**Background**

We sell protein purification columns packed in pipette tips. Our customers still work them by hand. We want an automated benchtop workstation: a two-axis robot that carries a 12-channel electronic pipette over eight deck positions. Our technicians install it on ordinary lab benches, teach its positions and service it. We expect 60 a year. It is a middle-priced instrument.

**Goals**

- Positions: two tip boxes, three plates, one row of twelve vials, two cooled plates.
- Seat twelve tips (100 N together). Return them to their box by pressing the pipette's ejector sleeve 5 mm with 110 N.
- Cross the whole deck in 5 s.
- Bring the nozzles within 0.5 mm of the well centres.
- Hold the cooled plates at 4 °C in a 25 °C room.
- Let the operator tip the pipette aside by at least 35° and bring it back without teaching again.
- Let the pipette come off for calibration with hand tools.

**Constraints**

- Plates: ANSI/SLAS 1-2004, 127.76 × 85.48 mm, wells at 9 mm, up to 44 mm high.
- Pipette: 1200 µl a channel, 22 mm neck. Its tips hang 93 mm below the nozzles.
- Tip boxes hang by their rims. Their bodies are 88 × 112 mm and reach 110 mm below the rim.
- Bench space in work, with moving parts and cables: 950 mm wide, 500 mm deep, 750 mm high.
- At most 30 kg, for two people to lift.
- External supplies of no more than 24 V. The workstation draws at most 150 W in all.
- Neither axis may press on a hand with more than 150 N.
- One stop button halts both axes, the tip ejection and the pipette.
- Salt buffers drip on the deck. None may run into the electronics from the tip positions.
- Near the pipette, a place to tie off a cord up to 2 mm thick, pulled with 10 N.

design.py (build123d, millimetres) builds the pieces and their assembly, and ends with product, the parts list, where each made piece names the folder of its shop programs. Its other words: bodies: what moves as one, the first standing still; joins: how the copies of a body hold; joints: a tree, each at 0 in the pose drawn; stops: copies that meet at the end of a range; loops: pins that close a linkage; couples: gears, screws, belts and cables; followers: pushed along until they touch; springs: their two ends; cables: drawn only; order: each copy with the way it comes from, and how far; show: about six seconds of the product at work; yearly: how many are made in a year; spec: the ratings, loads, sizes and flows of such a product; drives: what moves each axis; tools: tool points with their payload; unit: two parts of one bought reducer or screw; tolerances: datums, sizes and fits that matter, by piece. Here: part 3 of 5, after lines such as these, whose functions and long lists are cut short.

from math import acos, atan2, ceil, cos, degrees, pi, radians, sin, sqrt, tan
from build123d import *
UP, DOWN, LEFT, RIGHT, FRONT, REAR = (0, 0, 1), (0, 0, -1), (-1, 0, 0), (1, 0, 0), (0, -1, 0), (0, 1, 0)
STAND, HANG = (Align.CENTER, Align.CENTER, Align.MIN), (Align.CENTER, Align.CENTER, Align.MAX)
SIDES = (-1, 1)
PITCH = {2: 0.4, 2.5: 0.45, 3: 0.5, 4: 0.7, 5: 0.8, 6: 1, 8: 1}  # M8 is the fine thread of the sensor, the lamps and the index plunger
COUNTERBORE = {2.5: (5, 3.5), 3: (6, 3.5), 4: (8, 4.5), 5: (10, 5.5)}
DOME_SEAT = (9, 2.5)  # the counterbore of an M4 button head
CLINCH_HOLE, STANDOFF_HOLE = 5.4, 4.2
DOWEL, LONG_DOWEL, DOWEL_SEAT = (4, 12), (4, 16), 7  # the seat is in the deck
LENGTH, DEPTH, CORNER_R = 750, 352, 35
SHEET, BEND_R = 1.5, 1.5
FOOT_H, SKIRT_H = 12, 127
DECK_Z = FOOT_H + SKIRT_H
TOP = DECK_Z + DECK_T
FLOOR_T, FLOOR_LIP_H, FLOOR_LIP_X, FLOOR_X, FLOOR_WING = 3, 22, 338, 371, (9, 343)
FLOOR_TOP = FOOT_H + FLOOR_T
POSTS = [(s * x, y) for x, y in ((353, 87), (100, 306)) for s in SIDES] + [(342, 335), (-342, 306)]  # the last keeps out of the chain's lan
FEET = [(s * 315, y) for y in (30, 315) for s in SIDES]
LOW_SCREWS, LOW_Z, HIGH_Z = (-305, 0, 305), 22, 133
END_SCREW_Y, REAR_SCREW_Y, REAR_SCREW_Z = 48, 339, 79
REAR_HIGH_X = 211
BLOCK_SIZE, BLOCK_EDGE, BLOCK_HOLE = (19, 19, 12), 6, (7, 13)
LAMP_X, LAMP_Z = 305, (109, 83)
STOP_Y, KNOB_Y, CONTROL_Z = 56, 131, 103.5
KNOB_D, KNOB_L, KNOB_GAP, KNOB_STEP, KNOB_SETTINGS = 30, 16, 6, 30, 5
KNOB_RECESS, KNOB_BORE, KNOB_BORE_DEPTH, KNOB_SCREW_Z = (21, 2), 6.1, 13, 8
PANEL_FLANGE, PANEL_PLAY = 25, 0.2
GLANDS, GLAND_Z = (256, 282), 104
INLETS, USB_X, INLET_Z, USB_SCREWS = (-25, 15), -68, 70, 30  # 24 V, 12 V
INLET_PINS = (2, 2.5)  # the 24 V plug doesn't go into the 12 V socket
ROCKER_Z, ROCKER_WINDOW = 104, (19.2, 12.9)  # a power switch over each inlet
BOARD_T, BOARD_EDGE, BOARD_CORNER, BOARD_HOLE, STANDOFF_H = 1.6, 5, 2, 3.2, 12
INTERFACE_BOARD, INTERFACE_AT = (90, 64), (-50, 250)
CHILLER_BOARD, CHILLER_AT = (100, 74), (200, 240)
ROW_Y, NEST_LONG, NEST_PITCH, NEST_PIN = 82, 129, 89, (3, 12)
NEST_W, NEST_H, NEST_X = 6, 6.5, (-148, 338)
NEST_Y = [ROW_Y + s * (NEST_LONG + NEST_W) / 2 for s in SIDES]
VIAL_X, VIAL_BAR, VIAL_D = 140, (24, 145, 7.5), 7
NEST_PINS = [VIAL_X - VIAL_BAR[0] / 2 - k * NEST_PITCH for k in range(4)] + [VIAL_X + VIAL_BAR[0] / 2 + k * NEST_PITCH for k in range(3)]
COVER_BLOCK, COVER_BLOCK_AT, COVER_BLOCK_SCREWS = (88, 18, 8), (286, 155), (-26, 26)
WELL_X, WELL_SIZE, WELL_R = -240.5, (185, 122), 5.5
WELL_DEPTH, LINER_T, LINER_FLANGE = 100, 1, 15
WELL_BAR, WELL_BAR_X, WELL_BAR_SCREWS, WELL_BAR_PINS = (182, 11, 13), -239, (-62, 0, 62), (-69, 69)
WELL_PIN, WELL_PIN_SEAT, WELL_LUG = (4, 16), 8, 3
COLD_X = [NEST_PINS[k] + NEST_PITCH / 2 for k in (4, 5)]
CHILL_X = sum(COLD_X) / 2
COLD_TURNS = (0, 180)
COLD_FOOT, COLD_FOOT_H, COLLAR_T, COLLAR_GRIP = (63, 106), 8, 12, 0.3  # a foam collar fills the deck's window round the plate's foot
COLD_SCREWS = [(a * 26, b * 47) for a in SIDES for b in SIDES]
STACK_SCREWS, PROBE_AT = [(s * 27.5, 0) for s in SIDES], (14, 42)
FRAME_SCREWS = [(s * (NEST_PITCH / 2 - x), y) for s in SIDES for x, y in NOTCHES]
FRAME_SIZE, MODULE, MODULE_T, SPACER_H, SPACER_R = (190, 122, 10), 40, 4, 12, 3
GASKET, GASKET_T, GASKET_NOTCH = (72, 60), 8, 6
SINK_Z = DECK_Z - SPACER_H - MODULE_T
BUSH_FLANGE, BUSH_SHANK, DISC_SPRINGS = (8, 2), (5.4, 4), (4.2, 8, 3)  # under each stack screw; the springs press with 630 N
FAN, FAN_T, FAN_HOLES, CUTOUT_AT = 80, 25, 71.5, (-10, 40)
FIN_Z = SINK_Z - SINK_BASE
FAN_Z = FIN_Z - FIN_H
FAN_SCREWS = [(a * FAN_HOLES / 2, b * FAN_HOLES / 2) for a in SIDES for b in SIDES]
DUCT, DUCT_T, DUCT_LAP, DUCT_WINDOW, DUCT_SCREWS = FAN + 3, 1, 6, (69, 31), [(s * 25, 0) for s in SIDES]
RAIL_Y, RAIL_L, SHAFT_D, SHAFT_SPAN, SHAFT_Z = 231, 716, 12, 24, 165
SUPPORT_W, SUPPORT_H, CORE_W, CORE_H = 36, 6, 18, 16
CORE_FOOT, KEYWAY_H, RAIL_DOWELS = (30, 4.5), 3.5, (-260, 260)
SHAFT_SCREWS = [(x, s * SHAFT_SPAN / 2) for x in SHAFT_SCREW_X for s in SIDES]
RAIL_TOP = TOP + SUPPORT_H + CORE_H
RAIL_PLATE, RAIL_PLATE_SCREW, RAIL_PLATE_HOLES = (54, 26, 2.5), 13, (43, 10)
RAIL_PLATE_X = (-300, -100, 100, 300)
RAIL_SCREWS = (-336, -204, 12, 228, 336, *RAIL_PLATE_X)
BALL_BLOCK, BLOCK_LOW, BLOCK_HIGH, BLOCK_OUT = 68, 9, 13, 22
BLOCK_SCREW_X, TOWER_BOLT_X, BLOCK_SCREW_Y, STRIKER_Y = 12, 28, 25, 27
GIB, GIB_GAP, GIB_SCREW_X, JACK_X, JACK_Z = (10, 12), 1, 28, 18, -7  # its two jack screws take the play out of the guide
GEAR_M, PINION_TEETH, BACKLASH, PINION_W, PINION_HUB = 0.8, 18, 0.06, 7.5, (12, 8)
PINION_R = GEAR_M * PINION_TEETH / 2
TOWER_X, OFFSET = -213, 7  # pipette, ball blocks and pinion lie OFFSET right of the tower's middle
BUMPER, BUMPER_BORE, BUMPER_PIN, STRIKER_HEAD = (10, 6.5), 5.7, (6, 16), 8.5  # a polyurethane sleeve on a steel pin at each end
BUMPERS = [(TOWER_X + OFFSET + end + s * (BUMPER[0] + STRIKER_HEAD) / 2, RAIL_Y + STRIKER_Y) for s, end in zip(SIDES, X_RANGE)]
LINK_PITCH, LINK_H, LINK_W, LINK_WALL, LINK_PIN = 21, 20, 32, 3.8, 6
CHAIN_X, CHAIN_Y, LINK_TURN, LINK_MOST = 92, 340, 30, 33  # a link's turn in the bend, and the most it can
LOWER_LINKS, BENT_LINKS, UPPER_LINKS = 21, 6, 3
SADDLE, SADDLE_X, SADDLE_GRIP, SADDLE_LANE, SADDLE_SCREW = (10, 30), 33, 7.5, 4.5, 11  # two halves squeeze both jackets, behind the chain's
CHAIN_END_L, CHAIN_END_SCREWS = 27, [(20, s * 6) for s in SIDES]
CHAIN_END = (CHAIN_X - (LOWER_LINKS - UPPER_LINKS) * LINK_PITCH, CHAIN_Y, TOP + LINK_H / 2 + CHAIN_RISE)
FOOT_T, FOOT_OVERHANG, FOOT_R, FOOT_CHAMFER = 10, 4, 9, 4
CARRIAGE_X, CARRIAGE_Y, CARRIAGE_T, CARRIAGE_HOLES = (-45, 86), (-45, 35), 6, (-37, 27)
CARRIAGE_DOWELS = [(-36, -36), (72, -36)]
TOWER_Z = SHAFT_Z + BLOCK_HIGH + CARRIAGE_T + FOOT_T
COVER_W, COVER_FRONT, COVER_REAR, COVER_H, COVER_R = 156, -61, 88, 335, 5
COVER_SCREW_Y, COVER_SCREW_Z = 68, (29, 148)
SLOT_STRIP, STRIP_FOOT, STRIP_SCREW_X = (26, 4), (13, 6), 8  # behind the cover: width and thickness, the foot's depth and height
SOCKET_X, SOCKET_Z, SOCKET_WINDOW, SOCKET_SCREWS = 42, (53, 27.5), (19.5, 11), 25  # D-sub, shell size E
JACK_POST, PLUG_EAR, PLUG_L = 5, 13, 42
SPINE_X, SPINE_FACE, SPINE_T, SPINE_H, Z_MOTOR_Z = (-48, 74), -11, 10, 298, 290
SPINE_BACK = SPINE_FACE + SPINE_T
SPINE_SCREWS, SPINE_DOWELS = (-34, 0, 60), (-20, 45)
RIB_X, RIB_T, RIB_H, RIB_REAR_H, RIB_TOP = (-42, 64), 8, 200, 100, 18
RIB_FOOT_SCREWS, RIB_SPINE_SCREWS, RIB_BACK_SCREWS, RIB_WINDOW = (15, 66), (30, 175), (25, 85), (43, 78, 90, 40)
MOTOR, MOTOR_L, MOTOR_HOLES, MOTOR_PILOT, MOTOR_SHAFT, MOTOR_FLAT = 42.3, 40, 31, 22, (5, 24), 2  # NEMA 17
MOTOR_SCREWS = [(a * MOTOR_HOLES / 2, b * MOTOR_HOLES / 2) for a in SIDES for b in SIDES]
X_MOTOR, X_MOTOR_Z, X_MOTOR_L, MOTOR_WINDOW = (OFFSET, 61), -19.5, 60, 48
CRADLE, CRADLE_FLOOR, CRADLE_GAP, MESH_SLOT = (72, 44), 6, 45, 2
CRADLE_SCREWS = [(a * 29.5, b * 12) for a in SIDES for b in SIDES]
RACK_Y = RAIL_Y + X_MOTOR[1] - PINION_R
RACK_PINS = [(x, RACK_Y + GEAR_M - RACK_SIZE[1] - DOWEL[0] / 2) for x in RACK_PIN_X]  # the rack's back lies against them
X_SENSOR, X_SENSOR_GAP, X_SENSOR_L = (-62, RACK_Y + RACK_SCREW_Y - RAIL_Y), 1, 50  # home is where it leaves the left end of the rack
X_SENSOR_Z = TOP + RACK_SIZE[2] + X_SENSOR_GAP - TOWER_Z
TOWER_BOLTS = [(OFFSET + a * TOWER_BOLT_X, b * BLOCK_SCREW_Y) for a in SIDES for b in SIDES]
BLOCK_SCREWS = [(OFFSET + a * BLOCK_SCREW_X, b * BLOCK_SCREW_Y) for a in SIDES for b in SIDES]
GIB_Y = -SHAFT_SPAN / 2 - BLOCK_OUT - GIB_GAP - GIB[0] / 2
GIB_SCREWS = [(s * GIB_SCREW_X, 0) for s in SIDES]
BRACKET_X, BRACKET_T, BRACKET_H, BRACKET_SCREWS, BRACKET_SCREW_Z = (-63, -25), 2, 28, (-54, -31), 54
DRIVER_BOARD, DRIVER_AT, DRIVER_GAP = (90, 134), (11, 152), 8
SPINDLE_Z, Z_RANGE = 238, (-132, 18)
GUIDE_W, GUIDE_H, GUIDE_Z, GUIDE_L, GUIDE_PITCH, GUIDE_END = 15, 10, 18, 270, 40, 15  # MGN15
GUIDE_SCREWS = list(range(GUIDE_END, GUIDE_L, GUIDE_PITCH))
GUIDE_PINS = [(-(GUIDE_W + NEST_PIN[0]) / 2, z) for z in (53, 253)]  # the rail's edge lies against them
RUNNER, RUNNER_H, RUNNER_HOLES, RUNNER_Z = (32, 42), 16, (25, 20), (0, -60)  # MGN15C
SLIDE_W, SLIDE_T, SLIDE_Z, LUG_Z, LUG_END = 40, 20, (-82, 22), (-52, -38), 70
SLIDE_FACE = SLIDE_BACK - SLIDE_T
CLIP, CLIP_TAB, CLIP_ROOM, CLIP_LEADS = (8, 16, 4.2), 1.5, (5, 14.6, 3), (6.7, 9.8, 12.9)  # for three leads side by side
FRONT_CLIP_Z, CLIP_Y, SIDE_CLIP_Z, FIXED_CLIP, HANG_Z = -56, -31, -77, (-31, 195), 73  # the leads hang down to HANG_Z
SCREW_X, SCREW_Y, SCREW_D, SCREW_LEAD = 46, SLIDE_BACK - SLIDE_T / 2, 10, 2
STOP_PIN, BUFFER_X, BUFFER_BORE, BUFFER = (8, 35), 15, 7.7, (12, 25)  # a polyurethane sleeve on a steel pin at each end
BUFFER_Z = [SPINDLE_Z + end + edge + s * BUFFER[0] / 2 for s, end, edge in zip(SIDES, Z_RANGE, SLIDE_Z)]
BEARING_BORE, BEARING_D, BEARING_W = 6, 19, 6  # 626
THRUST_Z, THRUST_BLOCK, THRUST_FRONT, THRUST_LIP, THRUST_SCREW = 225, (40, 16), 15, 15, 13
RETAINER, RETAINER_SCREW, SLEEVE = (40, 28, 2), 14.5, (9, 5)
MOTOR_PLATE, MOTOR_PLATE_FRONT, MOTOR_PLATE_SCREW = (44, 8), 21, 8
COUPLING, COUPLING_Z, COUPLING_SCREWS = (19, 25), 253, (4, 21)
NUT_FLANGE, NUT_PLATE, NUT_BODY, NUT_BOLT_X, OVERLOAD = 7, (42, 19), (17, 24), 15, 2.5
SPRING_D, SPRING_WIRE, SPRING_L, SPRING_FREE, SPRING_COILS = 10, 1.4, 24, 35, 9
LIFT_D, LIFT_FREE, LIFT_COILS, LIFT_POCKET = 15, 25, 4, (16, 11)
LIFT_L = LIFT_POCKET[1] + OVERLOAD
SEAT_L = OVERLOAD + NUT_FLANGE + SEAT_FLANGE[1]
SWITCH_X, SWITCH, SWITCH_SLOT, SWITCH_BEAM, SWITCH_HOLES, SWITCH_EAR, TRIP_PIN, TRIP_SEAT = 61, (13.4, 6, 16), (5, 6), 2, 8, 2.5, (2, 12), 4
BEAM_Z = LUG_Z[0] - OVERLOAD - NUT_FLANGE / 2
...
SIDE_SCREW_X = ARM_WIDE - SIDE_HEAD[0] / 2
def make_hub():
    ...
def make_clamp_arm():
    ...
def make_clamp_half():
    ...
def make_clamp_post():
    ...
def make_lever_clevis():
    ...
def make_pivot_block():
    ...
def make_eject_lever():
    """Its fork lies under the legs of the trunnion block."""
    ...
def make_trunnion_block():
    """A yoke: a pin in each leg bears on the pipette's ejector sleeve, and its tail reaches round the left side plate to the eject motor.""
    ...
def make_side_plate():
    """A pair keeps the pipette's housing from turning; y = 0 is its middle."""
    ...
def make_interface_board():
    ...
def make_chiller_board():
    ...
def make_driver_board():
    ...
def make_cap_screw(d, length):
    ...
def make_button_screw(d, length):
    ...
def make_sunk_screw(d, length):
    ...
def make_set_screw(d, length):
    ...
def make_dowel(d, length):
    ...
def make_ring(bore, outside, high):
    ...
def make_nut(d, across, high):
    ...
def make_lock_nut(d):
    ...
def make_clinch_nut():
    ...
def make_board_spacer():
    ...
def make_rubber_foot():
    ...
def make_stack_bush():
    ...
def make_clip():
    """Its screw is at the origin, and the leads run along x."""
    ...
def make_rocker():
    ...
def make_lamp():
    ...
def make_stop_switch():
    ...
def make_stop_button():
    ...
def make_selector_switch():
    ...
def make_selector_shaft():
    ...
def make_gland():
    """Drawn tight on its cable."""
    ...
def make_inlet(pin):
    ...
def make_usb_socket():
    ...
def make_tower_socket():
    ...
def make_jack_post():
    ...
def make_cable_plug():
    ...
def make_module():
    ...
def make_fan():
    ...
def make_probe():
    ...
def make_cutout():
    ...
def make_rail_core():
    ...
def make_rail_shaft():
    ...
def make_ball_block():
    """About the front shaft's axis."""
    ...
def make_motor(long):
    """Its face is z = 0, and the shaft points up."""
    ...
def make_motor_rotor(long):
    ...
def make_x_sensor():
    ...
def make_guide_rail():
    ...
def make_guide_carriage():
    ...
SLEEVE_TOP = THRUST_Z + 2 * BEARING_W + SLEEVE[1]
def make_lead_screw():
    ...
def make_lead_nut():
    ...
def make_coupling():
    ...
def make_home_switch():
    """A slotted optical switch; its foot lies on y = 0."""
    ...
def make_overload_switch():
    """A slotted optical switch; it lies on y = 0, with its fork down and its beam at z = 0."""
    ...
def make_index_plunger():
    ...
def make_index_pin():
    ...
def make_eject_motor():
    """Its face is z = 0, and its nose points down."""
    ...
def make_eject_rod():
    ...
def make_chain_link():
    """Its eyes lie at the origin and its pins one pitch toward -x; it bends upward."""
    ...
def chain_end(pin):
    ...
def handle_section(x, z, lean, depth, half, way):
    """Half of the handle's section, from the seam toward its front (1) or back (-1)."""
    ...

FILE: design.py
JACK = at(JACK_AT, (cos(radians(JACK_TURN)), sin(radians(JACK_TURN)), 0))


def make_pipette_plug():
    with BuildPart() as plug:
        rod(JACK_PIN[0], (-JACK_PIN[1], 0))
        rod(JACK_BODY[0], (0, JACK_BODY[1]))
    return plug.part


def handle_rooms():
    with Locations(JACK):
        rod(JACK_PIN[0], (-JACK_PIN[1], 0), Mode.SUBTRACT)
        rod(JACK_BODY[0] + 0.5, (0, JACK_BODY[1]), Mode.SUBTRACT)
    rod(STEM_D, (NECK_Z[1] - 1, NECK_Z[1] + 10), Mode.SUBTRACT)
    rod(6, (NECK_Z[1], ACTUATOR_Z), Mode.SUBTRACT)
    rod(ACTUATOR[0], (ACTUATOR_Z, ACTUATOR_Z + ACTUATOR[1]), Mode.SUBTRACT)


def key_face(rise):
    x, z, lean = KEY_FACE
    return Plane(Location((x, 0, z), (0, -lean, 0)) * Plane.YZ.offset(rise).location)


def make_pipette_key():
    with BuildPart() as key:
        loft([handle_section(x, z, lean, front + KEY_RISE, half, 1) for x, z, lean, front, _, half in HANDLE])
        box(KEY_X, span(50), KEY_Z, Mode.INTERSECT)
    return key.part


def make_pipette_display():
    with BuildPart() as display:
        with BuildSketch(key_face(3)):
            with Locations((0, 41)):
                RectangleRounded(28, 30, 3)
            with Locations((0, 12)):
                RectangleRounded(26, 30, 5)
        extrude(amount=3.8)
        with BuildSketch(key_face(6.8)):
            with Locations((0, 11)), GridLocations(9, 10, 3, 2):
                Ellipse(3.4, 3.6)
        extrude(amount=2.6)
    return display.part


def make_pipette_handle():
    with BuildPart() as shell:
        loft([handle_section(x, z, lean, front, half, 1) for x, z, lean, front, _, half in HANDLE])
        handle_rooms()
        box(KEY_X, span(50), KEY_Z, Mode.SUBTRACT)
        add(make_pipette_display(), mode=Mode.SUBTRACT)
        with BuildSketch(Plane.YZ.offset(STRIP_X)):
            with Locations((0, STRIP_Z)):
                SlotOverall(*STRIP, rotation=90)
        extrude(amount=5, mode=Mode.SUBTRACT)
        box((HANDLE_NOTCH[0], KEY_X[1]), span(50), HANDLE_NOTCH[1:], Mode.SUBTRACT)
        holes([(RESET_AT[0], -25, RESET_AT[1])], FRONT, RESET_HOLE, 9)
    return shell.part


def make_pipette_grip():
    with BuildPart() as shell:
        loft([handle_section(x, z, lean, back, half, -1) for x, z, lean, _, back, half in HANDLE])
        sections = []
        for (x, z, thick, wide), lean in zip(HOOK, (60, 52, 45, 35, 30)):  # the finger hook
            with BuildSketch(Location((x, 0, z), (0, lean, 0)), mode=Mode.PRIVATE) as section:
                Ellipse(thick / 2, wide / 2)
            sections.append(section.sketch.face())
        loft(sections)
        handle_rooms()
    return shell.part


def housing_half(way):
    (thick, wide, radius), (low, high), wall = HOUSING, HOUSING_Z, HOUSING_WALL
    with BuildPart() as shell:
        with BuildSketch(Plane.YZ):
            add(outline([(-wide / 2, low), (wide / 2, low), (wide / 2, high - 3), (0, high + 0.3), (-wide / 2, high - 3)], {2: 15, 3: 220, 4: 15}))
        extrude(amount=thick / 2, both=True)
        fillet([edge for side in shell.faces().filter_by(Axis.X) for edge in side.edges().sort_by(Axis.Z)[1:]], radius)
        with BuildSketch(Plane.XY.offset(low)):
            RectangleRounded(thick - 2 * wall, wide - 2 * wall, radius - wall)
        extrude(amount=BRIDGE_Z[1] - low, mode=Mode.SUBTRACT)
        rod(SLEEVE_D + 0.4, (BRIDGE_Z[1], high), Mode.SUBTRACT)
        box(span(thick - 2 * wall), span(20), (BRIDGE_Z[1], SLEEVE_Z[0]), Mode.SUBTRACT)
        box((0, way * thick), span(2 * wide), (low, high), Mode.INTERSECT)
    return shell.part


def make_pipette_cylinders():
    low, high = CYLINDER_Z
    with BuildPart() as block:
        box(span(13), span(114), CYLINDER_Z)
        for s in SIDES:
            box(span(8), (s * 54.5, s * 57), (high, BRIDGE_Z[0]))
        with BuildSketch(Plane.XY.offset(BRIDGE_Z[0])):
            RectangleRounded(HOUSING[0] - 2 * HOUSING_WALL, HOUSING[1] - 2 * HOUSING_WALL, HOUSING[2] - HOUSING_WALL)
            with GridLocations(22, 0, 2, 1):
                Rectangle(3.4, 8.2, mode=Mode.SUBTRACT)
        extrude(amount=BRIDGE_Z[1] - BRIDGE_Z[0])
        rod(STEM_D, (BRIDGE_Z[1], NECK_Z[1] + 10))
        rod(4.1, (BRIDGE_Z[0], NECK_Z[1] + 10), Mode.SUBTRACT)
        with Locations(*level(NOZZLES, low)):
            Cone(3.1, 3.7, low - NOZZLE_Z, align=HANG)
        holes(level(NOZZLES, high), UP, PISTON_D + 0.04, PISTON_L + 0.5)
        holes(level(NOZZLES, NOZZLE_Z), DOWN, 3, low - NOZZLE_Z + 4)
    return block.part


def make_pipette_pistons():
    high = CYLINDER_Z[1]
    with BuildPart() as pistons:
        box(span(10), span(108), (high, high + 3))
        rod(4, (high, ACTUATOR_Z + 10))
        with Locations(*level(NOZZLES, high)):
            Cylinder(PISTON_D / 2, PISTON_L, align=HANG)
    return pistons.part


def make_pipette_ejector():
    (thick, wide, radius), top = HOUSING, HOUSING_Z[0]
    with BuildPart() as ejector:
        for z, less in ((top, 0), (top - 5, 1), (COLLAR_Z, 9)):
            with BuildSketch(Plane.XY.offset(z)):
                RectangleRounded(thick - less, wide - less, radius - less / 3)
        loft(ruled=True)
        box(span(15), span(114.6), (COLLAR_Z + 2, top), Mode.SUBTRACT)
        for long, high in COLLAR_STEPS:
            box(span(COLLAR_STEP_W), span(long), (COLLAR_Z - high, COLLAR_Z))
        holes(level(NOZZLES, COLLAR_Z + 2), UP, 7.6, 2 + COLLAR_STEPS[-1][1])
    return ejector.part


def make_pipette_sleeve():
    with BuildPart() as sleeve:
        rod(SLEEVE_D, SLEEVE_Z)
        for s in SIDES:  # two straps push the ejector
            box((s * 9.5, s * 10.7), span(8), (HOUSING_Z[0], SLEEVE_Z[0]))
            box((s * 9.5, s * 10.7), span(14), (BRIDGE_Z[1] + EJECT_STROKE, SLEEVE_Z[0] - 1))
        rod(STEM_D + 0.1, SLEEVE_Z, Mode.SUBTRACT)
    return sleeve.part


# ---------------------------------------------------------------- where things stand
TOWER = Location((TOWER_X, RAIL_Y, TOWER_Z))
SLIDE = TOWER * Location((0, 0, SPINDLE_Z))

HUB = Location((TOWER_X, ROW_Y, TOWER_Z + SPINDLE_Z), (0, -LEAN, 0))
HEAD = HUB * Location((OFFSET, 0, 0))
INDEX = HUB * HUB_CLAMP * Location((0, LOCK_Y, 0))
EJECTOR = HEAD * Location((*EJECT_AT, ARM_Z[1]))
REAR_PANEL = Location((0, DEPTH, 0))
CHILLER = Location((CHILL_X, ROW_Y, 0))
STACKS = [Location((x, ROW_Y, 0)) for x in COLD_X]
LEAD_SCREW = TOWER * Location((SCREW_X, SCREW_Y, 0))
LUG = LEAD_SCREW * Location((0, 0, SPINDLE_Z + LUG_Z[0]))
NUT = LUG * Location((0, 0, -OVERLOAD))
SPRING_BOLTS = [LUG * Location((s * NUT_BOLT_X, 0, 0)) for s in SIDES]
PINION_RATIO = -degrees(1 / PINION_R)  # degrees a millimetre
PINION = Location((TOWER_X + X_MOTOR[0], RAIL_Y + X_MOTOR[1], TOWER_Z + X_MOTOR_Z - MOTOR_SHAFT[1]), (0, 0, PINION_RATIO * (TOWER_X + X_MOTOR[0]) - 90))
SHAFT_DOWN = Rot(180, 0, 0)
MOTORS = [TOWER * Location((*X_MOTOR, X_MOTOR_Z)) * SHAFT_DOWN, LEAD_SCREW * Location((0, 0, Z_MOTOR_Z)) * SHAFT_DOWN]
ROTORS = [PINION * Location((0, 0, MOTOR_SHAFT[1])) * SHAFT_DOWN, MOTORS[1]]
BALL_BLOCKS = [Location((TOWER_X + OFFSET, RAIL_Y + s * SHAFT_SPAN / 2, SHAFT_Z), (0, 0, 90 + 90 * s)) for s in SIDES]
GIB_TOP = TOWER * Location((OFFSET, GIB_Y, -FOOT_T - CARRIAGE_T))
SPINDLE = Plane((TOWER_X, ROW_Y + SPINDLE_SHOULDER, TOWER_Z + SPINDLE_Z), RIGHT, FRONT).location
CLIPS = [SLIDE * Plane((0, SLIDE_FACE, FRONT_CLIP_Z), RIGHT, FRONT).location, SLIDE * Plane((-SLIDE_W / 2, CLIP_Y, SIDE_CLIP_Z), DOWN, LEFT).location,
         TOWER * Plane((FIXED_CLIP[0], SPINE_FACE, FIXED_CLIP[1]), UP, FRONT).location]
KNOB_TURN = KNOB_STEP * (KNOB_SETTINGS - 1)
SELECTOR = Plane((LENGTH / 2, KNOB_Y, CONTROL_Z), (0, -sin(radians(KNOB_TURN / 2)), cos(radians(KNOB_TURN / 2))), RIGHT).location
STOP = at((LENGTH / 2, STOP_Y, CONTROL_Z), RIGHT)
INTERFACE = Location((*INTERFACE_AT, FOOT_H + STANDOFF_H))
THERMOSTAT = Location((*CHILLER_AT, FOOT_H + STANDOFF_H))
DRIVER = TOWER * Plane((DRIVER_AT[0], SPINE_BACK + DRIVER_GAP, DRIVER_AT[1]), LEFT, REAR).location


def link_leans(lifted=0):
    """How far each link is turned up from the deck, once the tower has drawn so many links round the bend."""
    return [0] * (LOWER_LINKS - lifted) + [(k + 0.5) * LINK_TURN for k in range(BENT_LINKS)] + [180] * (UPPER_LINKS + lifted)


LINK_LEANS = link_leans()
LINKS = [Location((CHAIN_X, CHAIN_Y, TOP + LINK_H / 2))]
for lean in LINK_LEANS[1:]:
    LINKS.append(Location((LINKS[-1] * Location((-LINK_PITCH, 0, 0))).position, (0, lean, 0)))
CHAIN_ENDS = [LINKS[0], Location(CHAIN_END)]


def spot(frame, *point):
    return [round(v, 3) for v in (frame * Location(point)).position]


def way(frame, direction):
    return [round(a - b, 3) for a, b in zip(spot(frame, *direction), spot(frame, 0, 0, 0))]


def seats(frame, points, out):
    return [frame * at(p, out) for p in points]


BASE = Location()
SKIRT_SEATS = seats(BASE, [(x, 0, LOW_Z) for x in LOW_SCREWS] + [(0, 0, HIGH_Z)], FRONT) + [at((s * LENGTH / 2, y, z), (s, 0, 0)) for s in SIDES for y, z in ((END_SCREW_Y, HIGH_Z), (REAR_SCREW_Y, REAR_SCREW_Z))]
PANEL_SEATS = seats(REAR_PANEL, [(x, 0, LOW_Z) for x in LOW_SCREWS] + [(s * REAR_HIGH_X, 0, HIGH_Z) for s in SIDES], REAR)
COVER_SEATS = [TOWER * at((s * COVER_W / 2, COVER_SCREW_Y, z), (s, 0, 0)) for s in SIDES for z in COVER_SCREW_Z]
FLOOR_NUTS = seats(BASE, level(FEET, FLOOR_TOP), UP) + [at((x, y, LOW_Z), out) for y, out in ((SHEET + FLOOR_T, REAR), (DEPTH - SHEET - FLOOR_T, FRONT)) for x in LOW_SCREWS]
PANEL_NUTS = [at((s * (LENGTH / 2 - 2 * SHEET - PANEL_PLAY), REAR_SCREW_Y, REAR_SCREW_Z), (-s, 0, 0)) for s in SIDES]
BACK_NUTS = [TOWER * at((s * (BACK_HALF - SHEET), COVER_SCREW_Y, z), (-s, 0, 0)) for s in SIDES for z in COVER_SCREW_Z] + seats(TOWER, [(x, BACK_INSIDE, BRACKET_SCREW_Z) for x in BRACKET_SCREWS], FRONT)
SOCKETS = [TOWER * Plane((SOCKET_X, BACK_INSIDE, z), RIGHT, REAR).location for z in SOCKET_Z]
USB = Plane((USB_X, DEPTH - SHEET, INLET_Z), RIGHT, REAR).location
NEST_TOP = TOP + NEST_H

if __name__ == "__main__":
    cap = {(d, n): make_cap_screw(d, n) for d, lengths in ((2, (10,)), (2.5, (10,)), (3, (8, 10, 12, 16, 20, 30)), (4, (12, 16, 20, 25, 35)), (5, (10, 16, 25))) for n in lengths}
    dome = {(d, n): make_button_screw(d, n) for d, lengths in ((2.5, (8,)), (3, (4, 6)), (4, (6, 8, 10, 12, 16)), (5, (12, 20))) for n in lengths}
    sunk = {(d, n): make_sunk_screw(d, n) for d, n in ((3, 8), (3, 10), (3, 12), (4, 16))}
    post, foot, skirt_block, well_bar, standoff = make_post(), make_rubber_foot(), make_skirt_block(), make_well_bar(), make_ring(3, STANDOFF_HOLE, STANDOFF_H)
    dowel, well_pin, clinch_nut, lamp, lamp_nut = make_dowel(*NEST_PIN), make_dowel(*WELL_PIN), make_clinch_nut(), make_lamp(), make_nut(8, 13, 4)
    gland, gland_nut, inlet_nut, duct = make_gland(), make_nut(16, 19, 5), make_nut(12, 18, 6), make_air_duct()
    cold_plate, cold_spacer, module, gasket, fan, washer = make_cold_plate(), make_cold_spacer(), make_module(), make_foam_gasket(), make_fan(), make_stack_bush()
    collar, sink, probe, cutout, disc_springs, well_seal, rocker = make_foam_collar(), make_heat_sink(), make_probe(), make_cutout(), make_ring(*DISC_SPRINGS), make_well_seal(), make_rocker()
    shaft, ball_block, rail_plate, bumper, link = make_rail_shaft(), make_ball_block(), make_rail_plate(), make_ring(BUMPER_BORE, *BUMPER), make_chain_link()
    short_dowel, long_dowel, jack_post, clip = make_dowel(*DOWEL), make_dowel(*LONG_DOWEL), make_jack_post(), make_clip()
    rib, carriage, buffer, spacer = make_rib(), make_guide_carriage(), make_ring(BUFFER_BORE, *BUFFER), make_board_spacer()
    inner_ring, outer_ring = make_ring(BEARING_BORE, 10.2, BEARING_W), make_ring(10.8, BEARING_D, BEARING_W)
    spring, spring_bolt, socket, plug, side_plate = make_ring(SPRING_D - 2 * SPRING_WIRE, SPRING_D, SPRING_L), make_spring_bolt(), make_tower_socket(), make_cable_plug(), make_side_plate()
    saddle, spring_bush, small_lock_nut = make_cable_saddle(), make_spring_bush(), make_lock_nut(3)
    bearings = [LEAD_SCREW * Location((0, 0, z)) for z in (-BEARING_W, THRUST_Z, THRUST_Z + BEARING_W)]
    assembly = Compound(children=[
        Location((0, 0, FOOT_H)) * make_floor(),  # Floor-1
        *[place * clinch_nut for place in FLOOR_NUTS],  # Floor clinch nut
        *[stack * Location((0, 0, FLOOR_TOP)) * duct for stack in STACKS],  # Air duct
        *[stack * at(p) * dome[3, 4] for stack in STACKS for p in level(DUCT_SCREWS, FLOOR_TOP + DUCT_T)],  # Duct screw
        *[Location(p) * foot for p in level(FEET, FOOT_H)],  # Rubber foot
        *[at(p, DOWN) * dome[4, 10] for p in level(FEET, FOOT_H - 5)],  # Foot screw
        *[Location(p) * post for p in level(POSTS, FLOOR_TOP)],  # Post
        *[at(p, DOWN) * dome[5, 12] for p in level(POSTS, FOOT_H)],  # Floor screw
        *[Location(p) * standoff for p in BASE_STANDOFFS],  # Standoff
        INTERFACE * make_interface_board(),  # Interface board-1
        THERMOSTAT * make_chiller_board(),  # Chiller board-1
        *[Location((x, y, z + STANDOFF_H + BOARD_T)) * dome[3, 6] for x, y, z in BASE_STANDOFFS],  # Board screw
        Location((0, 0, DECK_Z)) * make_deck(),  # Deck-1
        *[at(p) * dome[5, 20] for p in level(POSTS, TOP)],  # Deck screw
        *[place * skirt_block for place in skirt_blocks()],  # Skirt block
        *[at(p, DOWN) * cap[4, 20] for p in level(BLOCK_HOLES, DECK_Z - BLOCK_SIZE[2])],  # Skirt block screw
        Location((0, NEST_Y[0], TOP)) * make_front_nest_rail(),  # Front nest rail-1
        Location((0, NEST_Y[1], TOP)) * make_rear_nest_rail(),  # Rear nest rail-1
        *[at((x, y + s * NEST_W / 2, TOP + NEST_H / 2), (0, -s, 0)) * dowel for s, y in zip(SIDES, NEST_Y) for x in NEST_PINS],  # Nest pin
        *[at(p, DOWN) * cap[3, 16] for p in level(NEST_HOLES, DECK_Z)],  # Nest rail screw
        *[Location((WELL_BAR_X, y, TOP), turn) * well_bar for y, turn in zip(NEST_Y, (0, 180))],  # Well bar
        *[Location((WELL_BAR_X + x, y, TOP + WELL_BAR[2] - WELL_PIN_SEAT)) * well_pin for y in NEST_Y for x in WELL_BAR_PINS],  # Tip box pin
        Location((WELL_X, ROW_Y, DECK_Z)) * make_well_liner(),  # Well liner-1
        Location((WELL_X, ROW_Y, DECK_Z)) * make_liner_bead(),  # Liner bead-1
        *[Location((WELL_X + a * WELL_SIZE[0] / 2, ROW_Y + b * WELL_SIZE[1] / 2, DECK_Z), 90 * k) * well_seal for k, (a, b) in enumerate(((1, 1), (-1, 1), (-1, -1), (1, -1)))],  # Well seal
        *[at(p, DOWN) * cap[3, 20] for p in level(WELL_BAR_HOLES, DECK_Z - LINER_T)],  # Well bar screw
        Location((VIAL_X, ROW_Y, NEST_TOP)) * make_vial_bar(),  # Vial bar-1
        *[at((VIAL_X, y, NEST_TOP + VIAL_BAR[2])) * sunk[3, 12] for y in NEST_Y],  # Vial bar screw
        Location((*COVER_BLOCK_AT, NEST_TOP)) * make_cover_block(),  # Cover block-1
        *[at((COVER_BLOCK_AT[0] + x, NEST_Y[1], NEST_TOP + COVER_BLOCK[2])) * sunk[3, 12] for x in COVER_BLOCK_SCREWS],  # Cover block screw
        CHILLER * Location((0, 0, DECK_Z)) * make_chiller_frame(),  # Chiller frame-1
        *[CHILLER * at(p) * cap[3, 20] for p in level(FRAME_SCREWS, TOP)],  # Frame screw
        *[stack * Location((0, 0, DECK_Z), turn) * cold_plate for stack, turn in zip(STACKS, COLD_TURNS)],  # Cold plate
        *[stack * Location((0, 0, DECK_Z + (COLD_FOOT_H - COLLAR_T) / 2), turn) * collar for stack, turn in zip(STACKS, COLD_TURNS)],  # Foam collar
        *[stack * at(p, DOWN) * cap[3, 16] for stack in STACKS for p in level(COLD_SCREWS, DECK_Z - FRAME_SIZE[2])],  # Cold plate screw
        *[stack * Location((*PROBE_AT, DECK_Z)) * probe for stack in STACKS],  # Thermistor
        *[stack * Location((0, 0, DECK_Z - SPACER_H)) * cold_spacer for stack in STACKS],  # Cold spacer
        *[stack * Location((0, 0, SINK_Z)) * module for stack in STACKS],  # Thermoelectric module
        *[stack * Location((0, 0, DECK_Z - FRAME_SIZE[2] - GASKET_T)) * gasket for stack in STACKS],  # Foam gasket
        *[stack * Location((0, 0, SINK_Z)) * sink for stack in STACKS],  # Heat sink
        *[stack * Location((*CUTOUT_AT, SINK_Z)) * cutout for stack in STACKS],  # Thermal cut-out
        *[stack * at((*CUTOUT_AT, SINK_Z + 1.3)) * dome[3, 6] for stack in STACKS],  # Cut-out screw
        *[stack * at(p, DOWN) * washer for stack in STACKS for p in level(STACK_SCREWS, FIN_Z)],  # Insulating washer
        *[stack * at(p, DOWN) * disc_springs for stack in STACKS for p in level(STACK_SCREWS, FIN_Z - BUSH_FLANGE[1])],  # Disc springs
        *[stack * at(p, DOWN) * cap[4, 35] for stack in STACKS for p in level(STACK_SCREWS, FIN_Z - BUSH_FLANGE[1] - DISC_SPRINGS[2])],  # Stack screw
        *[stack * Location((0, 0, FAN_Z)) * fan for stack in STACKS],  # Fan
        *[stack * at(p, DOWN) * cap[4, 35] for stack in STACKS for p in level(FAN_SCREWS, FAN_Z - FAN_T)],  # Fan screw
        make_skirt(),  # Skirt-1
        *[place * dome[4, 10] for place in SKIRT_SEATS],  # Skirt screw
        at((LAMP_X, 0, LAMP_Z[0]), FRONT) * lamp,  # Power lamp-1
        at((LAMP_X, 0, LAMP_Z[1]), FRONT) * lamp,  # Chiller lamp-1
        *[at((LAMP_X, SHEET, z), REAR) * lamp_nut for z in LAMP_Z],  # Lamp nut
        STOP * make_stop_switch(),  # Stop switch-1
        STOP * make_stop_button(),  # Emergency stop button-1
        STOP * at((0, 0, -SHEET), DOWN) * make_nut(16, 24, 8),  # Stop switch nut-1
        SELECTOR * make_selector_switch(),  # Selector switch-1
        SELECTOR * make_selector_shaft(),  # Selector shaft-1
        SELECTOR * make_nut(10, 16, 5),  # Selector nut-1
        SELECTOR * Location((0, 0, KNOB_GAP)) * make_knob(),  # Knob-1
        SELECTOR * at((-14, 0, KNOB_GAP + KNOB_SCREW_Z), LEFT) * make_set_screw(4, 12),  # Knob screw-1
        REAR_PANEL * make_rear_panel(),  # Rear panel-1
        *[place * clinch_nut for place in PANEL_NUTS],  # Panel clinch nut
        *[place * dome[4, 10] for place in PANEL_SEATS],  # Rear panel screw
        *[at((x, DEPTH, GLAND_Z), REAR) * gland for x in GLANDS],  # Cable gland
        *[at((x, DEPTH - SHEET, GLAND_Z), FRONT) * gland_nut for x in GLANDS],  # Gland nut
        at((INLETS[0], DEPTH, INLET_Z), REAR) * make_inlet(INLET_PINS[0]),  # Motion inlet-1
        at((INLETS[1], DEPTH, INLET_Z), REAR) * make_inlet(INLET_PINS[1]),  # Chiller inlet-1
        *[at((x, DEPTH - SHEET, INLET_Z), FRONT) * inlet_nut for x in INLETS],  # Inlet nut
        *[Plane((x, DEPTH, ROCKER_Z), RIGHT, REAR).location * rocker for x in INLETS],  # Power switch
        USB * make_usb_socket(),  # USB socket-1
        *[USB * Location((s * USB_SCREWS / 2, 0, SHEET)) * dome[3, 6] for s in SIDES],  # USB screw
        Location((0, RAIL_Y, TOP)) * make_rail_support(),  # Rail support-1
        *[Location((x, RAIL_Y, TOP - DOWEL_SEAT)) * long_dowel for x in RAIL_DOWELS],  # Rail dowel
        Location((0, RAIL_Y, TOP + SUPPORT_H)) * make_rail_core(),  # Twin rail-1
        *[Plane((0, RAIL_Y + s * SHAFT_SPAN / 2, SHAFT_Z), DOWN, RIGHT).location * shaft for s in SIDES],  # Rail shaft
        *[at(p, DOWN) * dome[4, 12] for p in level(SHAFT_SCREWS, TOP + DOME_SEAT[1], (0, RAIL_Y))],  # Shaft screw
        *[at((x, RAIL_Y, RAIL_TOP - COUNTERBORE[5][1])) * cap[5, 25] for x in RAIL_SCREWS],  # Rail screw
        *[Location((x, RAIL_Y, RAIL_TOP)) * rail_plate for x in RAIL_PLATE_X],  # Rail plate
        *[at((x + s * RAIL_PLATE_SCREW, RAIL_Y, RAIL_TOP + RAIL_PLATE[2])) * sunk[3, 8] for x in RAIL_PLATE_X for s in SIDES],  # Rail plate screw
        Location((0, RACK_Y, TOP)) * make_rack(),  # Rack-1
        *[Location(p) * short_dowel for p in level(RACK_PINS, TOP - DOWEL_SEAT)],  # Rack pin
        *[at(p, DOWN) * cap[3, 16] for p in level(RACK_HOLES, DECK_Z)],  # Rack screw
        *[at(p, DOWN) * make_dowel(*BUMPER_PIN) for p in level(BUMPERS, TOP + BUMPER[1])],  # Bumper pin
        *[Location(p) * bumper for p in level(BUMPERS, TOP)],  # Bumper
        CHAIN_ENDS[0] * chain_end(pin=True),  # Chain fixed end-1
        *[place * link for place in LINKS],  # Chain link
        CHAIN_ENDS[1] * chain_end(pin=False),  # Chain moving end-1
        *[end * at(p) * sunk[3, 10] for end in CHAIN_ENDS for p in level(CHAIN_END_SCREWS, 2 - LINK_H / 2)],  # Chain end screw
        *[CHAIN_ENDS[1] * at(p, DOWN) * small_lock_nut for p in level(CHAIN_END_SCREWS + SADDLE_SCREWS, -LINK_H / 2 - BRACKET_T)],  # Chain end nut
        *[CHAIN_ENDS[1] * Location((SADDLE_X, 0, 0), (turn, 0, 0)) * saddle for turn in (180, 0)],  # Cable saddle
        *[CHAIN_ENDS[1] * at(p) * cap[3, 30] for p in level(SADDLE_SCREWS, LINK_H / 2)],  # Saddle screw
        *[place * ball_block for place in BALL_BLOCKS],  # Ball block
        at((TOWER_X + OFFSET, RAIL_Y + STRIKER_Y, SHAFT_Z - BLOCK_LOW), DOWN) * cap[5, 10],  # Striker-1
        TOWER * Location((0, 0, -FOOT_T - CARRIAGE_T)) * make_carriage_plate(),  # Carriage plate-1
        *[TOWER * at(p) * sunk[4, 16] for p in level(BLOCK_SCREWS[1::2], -FOOT_T)],  # Ball block screw
        *[TOWER * at(p) * dome[4, 12] for p in level(BLOCK_SCREWS[::2], -FOOT_T - DOME_SEAT[1])],  # Front block screw
        GIB_TOP * make_gib(),  # Gib-1
        *[GIB_TOP * at(p) * sunk[3, 12] for p in level(GIB_SCREWS, CARRIAGE_T)],  # Gib screw
        *[GIB_TOP * at((s * JACK_X, GIB[0] / 2 + GIB_GAP - 10, JACK_Z), FRONT) * make_set_screw(4, 10) for s in SIDES],  # Jack screw
        *[TOWER * Location(p) * short_dowel for p in level(CARRIAGE_DOWELS, -FOOT_T - CARRIAGE_T)],  # Carriage dowel
        TOWER * make_tower_foot(),  # Tower foot-1
        *[TOWER * at(p) * cap[5, 25] for p in level(TOWER_BOLTS, 0)],  # Tower bolt
        *[TOWER * Location((x, SPINE_MIDDLE, -NEST_PIN[1] / 2)) * dowel for x in SPINE_DOWELS],  # Spine dowel
        TOWER * make_spine(),  # Spine-1
        *[TOWER * at((x, SPINE_MIDDLE, COUNTERBORE[5][1] - FOOT_T), DOWN) * cap[5, 16] for x in SPINE_SCREWS],  # Spine screw
        *[TOWER * Location((x, 0, 0)) * rib for x in RIB_X],  # Rib
        *[TOWER * at((x, y, COUNTERBORE[4][1] - FOOT_T), DOWN) * cap[4, 16] for x in RIB_X for y in RIB_FOOT_SCREWS],  # Rib foot screw
        *[TOWER * at((x, SPINE_FACE + COUNTERBORE[4][1], z), FRONT) * cap[4, 16] for x in RIB_X for z in RIB_SPINE_SCREWS],  # Rib screw
        TOWER * Location((*X_MOTOR, X_MOTOR_Z)) * make_motor_cradle(),  # Motor cradle-1
        *[TOWER * at(p) * cap[4, 20] for p in level(CRADLE_SCREWS, 0, X_MOTOR)],  # Cradle screw
        MOTORS[0] * make_motor(X_MOTOR_L),  # X motor-1
        ROTORS[0] * make_motor_rotor(X_MOTOR_L),  # X motor rotor-1
        MOTORS[1] * make_motor(MOTOR_L),  # Stepper motor-1
        ROTORS[1] * make_motor_rotor(MOTOR_L),  # Motor rotor-1
        *[MOTORS[0] * at(p) * cap[3, 10] for p in level(MOTOR_SCREWS, CRADLE_FLOOR)],  # X motor screw
        PINION * make_pinion(),  # Pinion-1
        PINION * at((MOTOR_FLAT + 4, 0, PINION_W + PINION_HUB[1] / 2), RIGHT) * make_set_screw(3, 4),  # Pinion screw-1
        TOWER * Location((*X_SENSOR, X_SENSOR_Z)) * make_x_sensor(),  # X home switch-1
        *[TOWER * at((*X_SENSOR, z), out) * lamp_nut for z, out in ((0, UP), (-FOOT_T, DOWN))],  # Home switch nut
        TOWER * Location((0, SPINE_FACE, GUIDE_Z)) * make_guide_rail(),  # Z rail-1
        *[TOWER * at((x, SPINE_FACE - 3, z), REAR) * dowel for x, z in GUIDE_PINS],  # Z rail pin
        *[TOWER * at((0, SPINE_FACE - GUIDE_H + 4.5, GUIDE_Z + z), FRONT) * cap[3, 12] for z in GUIDE_SCREWS],  # Z rail screw
        *[TOWER * at((BUFFER_X, SPINE_BACK, z), FRONT) * make_dowel(*STOP_PIN) for z in BUFFER_Z],  # Stop pin
        *[TOWER * at((BUFFER_X, SPINE_FACE, z), FRONT) * buffer for z in BUFFER_Z],  # Buffer
        TOWER * Location((FLAG_X, SPINE_FACE, HOME_Z)) * make_home_switch(),  # Z home switch-1
        *[TOWER * at((FLAG_X + s * HOME_HOLES / 2, SPINE_FACE - 3, HOME_Z), FRONT) * cap[3, 10] for s in SIDES],  # Home switch screw
        LEAD_SCREW * make_lead_screw(),  # Lead screw-1
        *[place * inner_ring for place in bearings],  # Bearing inner ring
        *[place * outer_ring for place in bearings],  # Bearing outer ring
        LEAD_SCREW * Location((0, 0, THRUST_Z)) * make_bearing_block(),  # Bearing block-1
        LEAD_SCREW * Location((0, 0, THRUST_Z)) * make_bearing_retainer(),  # Bearing retainer-1
        *[LEAD_SCREW * at((s * RETAINER_SCREW, 0, THRUST_Z - RETAINER[2]), DOWN) * cap[3, 8] for s in SIDES],  # Retainer screw
        LEAD_SCREW * Location((0, 0, SLEEVE_TOP - SLEEVE[1])) * make_bearing_sleeve(),  # Bearing sleeve-1
        LEAD_SCREW * Location((0, 0, SLEEVE_TOP)) * make_lock_nut(6),  # Lock nut-1
        LEAD_SCREW * Location((0, 0, COUPLING_Z)) * make_coupling(),  # Coupling-1
        *[LEAD_SCREW * at((MOTOR_FLAT + 6, 0, COUPLING_Z + z), RIGHT) * make_set_screw(4, 6) for z in COUPLING_SCREWS],  # Coupling screw
        LEAD_SCREW * Location((0, 0, MOTOR_PLATE_Z)) * make_motor_plate(),  # Motor plate-1
        *[MOTORS[1] * at(p) * cap[3, 12] for p in level(MOTOR_SCREWS, MOTOR_PLATE[1])],  # Z motor screw
        *[TOWER * at(p, REAR) * cap[4, 20] for p in SPINE_BACK_SCREWS],  # Z drive screw
        *[TOWER * at((x, SPINE_FACE - NEST_PIN[1] / 2, z), REAR) * dowel for x, _, z in Z_DRIVE_DOWELS],  # Z drive dowel
        *[TOWER * at((x, SPINE_BACK, z), REAR) * spacer for x, z in DRIVER_HOLES],  # Board spacer
        DRIVER * make_driver_board(),  # Driver board-1
        *[DRIVER * at(p) * dome[3, 6] for p in level(corners(DRIVER_BOARD), BOARD_T)],  # Driver board screw
        TOWER * make_tower_back(),  # Tower back-1
        *[place * clinch_nut for place in BACK_NUTS],  # Tower clinch nut
        *[TOWER * at(p, REAR) * dome[4, 10] for p in BACK_SCREWS],  # Tower back screw
        *[place * socket for place in SOCKETS],  # Tower socket
        *[place * Location((s * SOCKET_SCREWS / 2, 0, SHEET)) * jack_post for place in SOCKETS for s in SIDES],  # Jack post
        *[place * Location((0, 0, SHEET)) * plug for place in SOCKETS],  # Cable plug

        *[place * Location((s * SOCKET_SCREWS / 2, 0, SHEET + PLUG_EAR)) * cap[3, 12] for place in SOCKETS for s in SIDES],  # Plug screw
        TOWER * make_chain_bracket(),  # Chain bracket-1
        *[TOWER * at((x, COVER_REAR + BRACKET_T, BRACKET_SCREW_Z), REAR) * dome[4, 6] for x in BRACKET_SCREWS],  # Chain bracket screw
        TOWER * make_tower_cover(),  # Tower cover-1
        TOWER * Location((0, 0, COVER_H)) * make_tower_lid(),  # Tower lid-1
        TOWER * make_slot_strip(),  # Slot strip-1
        *[TOWER * at(p) * cap[3, 12] for p in level(STRIP_SCREWS, STRIP_FOOT[1])],  # Strip screw
        *[place * clip for place in CLIPS],  # Cable clip
        *[place * Location((0, 0, CLIP_TAB)) * dome[3, 6] for place in CLIPS],  # Clip screw
        *[place * dome[4, 8] for place in COVER_SEATS],  # Cover screw
        *[SLIDE * Location((0, SPINE_FACE, z)) * carriage for z in RUNNER_Z],  # Z carriage
        SLIDE * make_z_slide(),  # Z slide-1
        *[SLIDE * at((x, y + COUNTERBORE[3][1], z), FRONT) * cap[3, 20] for x, y, z in SLIDE_SCREWS],  # Slide screw
        SPINDLE * make_spindle(),  # Spindle-1
        SPINDLE * Location((*SPINDLE_DOWEL, -DOWEL_SEAT)) * dowel,  # Spindle dowel-1
        *[SPINDLE * at(p) * dome[4, 16] for p in level(SPINDLE_SCREWS, SPINDLE_FLANGE[1])],  # Spindle screw
        SLIDE * make_flag(),  # Flag-1
        *[SLIDE * at((x, y - FLAG_T, z), FRONT) * dome[3, 6] for x, y, z in FLAG_HOLES],  # Flag screw
        SLIDE * Location((SWITCH_X, SLIDE_FACE, BEAM_Z)) * make_overload_switch(),  # Overload switch-1
        *[SLIDE * at((x, y - SWITCH[1], z), FRONT) * cap[2, 10] for x, y, z in SWITCH_SCREWS],  # Overload switch screw
        NUT * make_lead_nut(),  # Lead nut-1
        SLIDE * at((SWITCH_X, SCREW_Y - NUT_PLATE[1] / 2 + TRIP_SEAT, BEAM_Z), FRONT) * make_dowel(*TRIP_PIN),  # Trip pin-1
        NUT * make_ring(LIFT_D - 2 * SPRING_WIRE, LIFT_D, LIFT_L),  # Lift spring-1
        *[place * spring_bush for place in SPRING_BOLTS],  # Spring bush
        *[place * Location((0, 0, -SEAT_L - SPRING_L)) * spring for place in SPRING_BOLTS],  # Overload spring
        *[place * spring_bolt for place in SPRING_BOLTS],  # Spring bolt
        HUB * make_hub(),  # Hub-1
        INDEX * Location((PINCH_X, 0, PINCH_SEAT)) * cap[5, 16],  # Pinch screw-1
        INDEX * make_index_plunger(),  # Index plunger-1
        INDEX * make_index_pin(),  # Index pin-1
        HUB * at((REGISTER_AT[0], HUB_Y[0] + REGISTER_SEAT, REGISTER_AT[1]), FRONT) * make_dowel(*REGISTER_PIN),  # Register pin-1
        HEAD * make_clamp_arm(),  # Clamp arm-1
        *[HUB * at((s * ARM_SCREWS, ARM_SCREW_Y, ARM_SCREW_SEAT)) * cap[4, 12] for s in SIDES],  # Arm screw
        HEAD * make_clamp_half(),  # Clamp half-1
        *[HEAD * at((JAW_BACK, s * JAW_SCREW_Y, ARM_MIDDLE), LEFT) * cap[4, 25] for s in SIDES],  # Clamp screw
        HEAD * Location((0, POST_Y, ARM_Z[1])) * make_clamp_post(),  # Clamp post-1
        HEAD * make_lever_clevis(),  # Lever clevis-1
        *[HEAD * at((s * LEG_SCREW, PIVOT_Y, ARM_Z[1] - COUNTERBORE[3][1])) * cap[3, 12] for s in SIDES],  # Clevis screw
        HEAD * at((-PIVOT_PIN[1] / 2, PIVOT_Y, PIVOT_Z), RIGHT) * make_dowel(*PIVOT_PIN),  # Pivot pin-1
        *[HEAD * Location((0, sum(SIDE_Y) / 2, 0), (0, 0, turn)) * side_plate for turn in (0, 180)],  # Side plate
        *[HEAD * at((s * SIDE_SCREW_X, y, ARM_Z[1] - COUNTERBORE[3][1])) * cap[3, 12] for s in SIDES for y in SIDE_SCREWS],  # Side plate screw
        HEAD * make_pivot_block(),  # Pivot block-1
        HEAD * make_eject_lever(),  # Eject lever-1
        HEAD * make_trunnion_block(),  # Trunnion block-1
        *[HEAD * at(p, DOWN) * dome[2.5, 8] for p in level(LEVER_SCREWS + TRUNNION_SCREWS, LEVER_UNDER)],  # Lever screw
        *[HEAD * at((s * (LEVER_BOW - 1), 0, TRUNNION_Z), (-s, 0, 0)) * make_dowel(*TRUNNION_PIN) for s in SIDES],  # Trunnion pin
        EJECTOR * make_eject_motor(),  # Eject motor-1
        EJECTOR * make_eject_rod(),  # Eject rod-1
        *[HEAD * at(p, DOWN) * cap[2.5, 10] for p in level(EJECT_SCREWS, ARM_Z[0] + COUNTERBORE[2.5][1], EJECT_AT)],  # Eject motor screw
        HEAD * make_pipette_cylinders(),  # Pipette cylinders-1
        HEAD * make_pipette_pistons(),  # Pipette pistons-1
        HEAD * make_pipette_ejector(),  # Pipette ejector-1
        HEAD * make_pipette_sleeve(),  # Pipette sleeve-1
        HEAD * Location((0, 0, BRIDGE_Z[1])) * make_ring(STEM_D + 0.6, STEM_D + 2.6, SLEEVE_Z[0] - BRIDGE_Z[1]),  # Pipette ejector spring-1
        HEAD * housing_half(1),  # Pipette front housing-1
        HEAD * housing_half(-1),  # Pipette rear housing-1
        HEAD * Location((0, 0, NECK_Z[0])) * make_ring(STEM_D, NECK_D, NECK_Z[1] - NECK_Z[0]),  # Pipette neck-1
        HEAD * Location((0, 0, ACTUATOR_Z)) * make_ring(4.05, *ACTUATOR),  # Pipette motor-1
        HEAD * make_pipette_handle(),  # Pipette handle-1
        HEAD * make_pipette_grip(),  # Pipette grip-1
        HEAD * make_pipette_key(),  # Pipette key-1
        HEAD * make_pipette_display(),  # Pipette display-1
        HEAD * JACK * make_pipette_plug(),  # Pipette plug-1
    ])


# ---------------------------------------------------------------- the product
def copies(name, count=1, first=1):
    return [f"{name}-{k}" for k in range(first, count + 1)]


def one(*names):
    return [f"{name}-1" for name in names]


def made(name, material, finish):
    return {name: {"folder": name.lower().replace(" ", "_"), "material": material, "finish": finish}}


def bought(what, *names, **more):
    return {name: {"bought": what, **more} for name in names}


def thread(d, start, end, male=False, pitch=None):
    return {"male": male, "d": d, "pitch": pitch or PITCH[d], "from": list(start), "to": list(end)}


def put(names, direction, travel=40, frame=BASE):
    return {"put": [names] if isinstance(names, str) else names, "from": way(frame, direction), "travel": travel}


def group(name, first, *steps):
    return {"group": name, "steps": [{"put": first}, *steps]}


ALUMINIUM, SOFT_SHEET, STEEL_SHEET = "aluminium 6061-T6", "aluminium 5052-H32", "steel DC01"
STAINLESS_SHEET, STAINLESS_BAR, GEAR_STEEL, BRASS, ACETAL = "stainless steel 304", "stainless steel 303", "steel C45", "brass C360", "acetal (POM)"
BLACK, CREAM, WHITE, BLUE = "#17171b anodised", "#ece8d6 paint", "#f1f0ec plastic", "#1d2a66 plastic"
PIPETTE = "12-channel electronic pipette 100-1200 uL with linear stepper actuator and encoder, without battery, 5 V (Rainin EDP3-Plus)"
TWIN_RAIL, CHAIN = "twin shaft rail 12 x 716 with two ball bearing blocks", "energy chain 32 x 20, pitch 21, R40, with end brackets"
STEPPER, X_STEPPER = "stepper motor NEMA 17, 0.45 N m, 1.5 A", "stepper motor NEMA 17, 60 long, 0.7 N m, 1.5 A"
PROFILE_RAIL = "profile rail MGN15 x 270 with two carriages"
LEAD_SET = "lead screw Tr10x2 with machined ends, and anti-backlash flange nut drilled to order"
STOP_SWITCH, SELECTOR_SWITCH = "emergency stop switch 16 mm, latching, normally closed, 24 V 5 A", "rotary switch, 5 positions with detents"
LINEAR_STEPPER, PLUNGER = "captive linear stepper actuator NEMA 11, stroke 12.7, 130 N, 1 A", "spring index plunger M8 x 1, tapered pin 4, stroke 4"
LINK_NAMES = copies("Chain link", len(LINKS))
FIXED_LINKS = 7  # these never leave the deck
PIPETTE_CASE = one(*[f"Pipette {n}" for n in ("cylinders", "front housing", "rear housing", "neck", "motor", "handle", "grip", "key", "display", "ejector spring")])

PIECES = {}
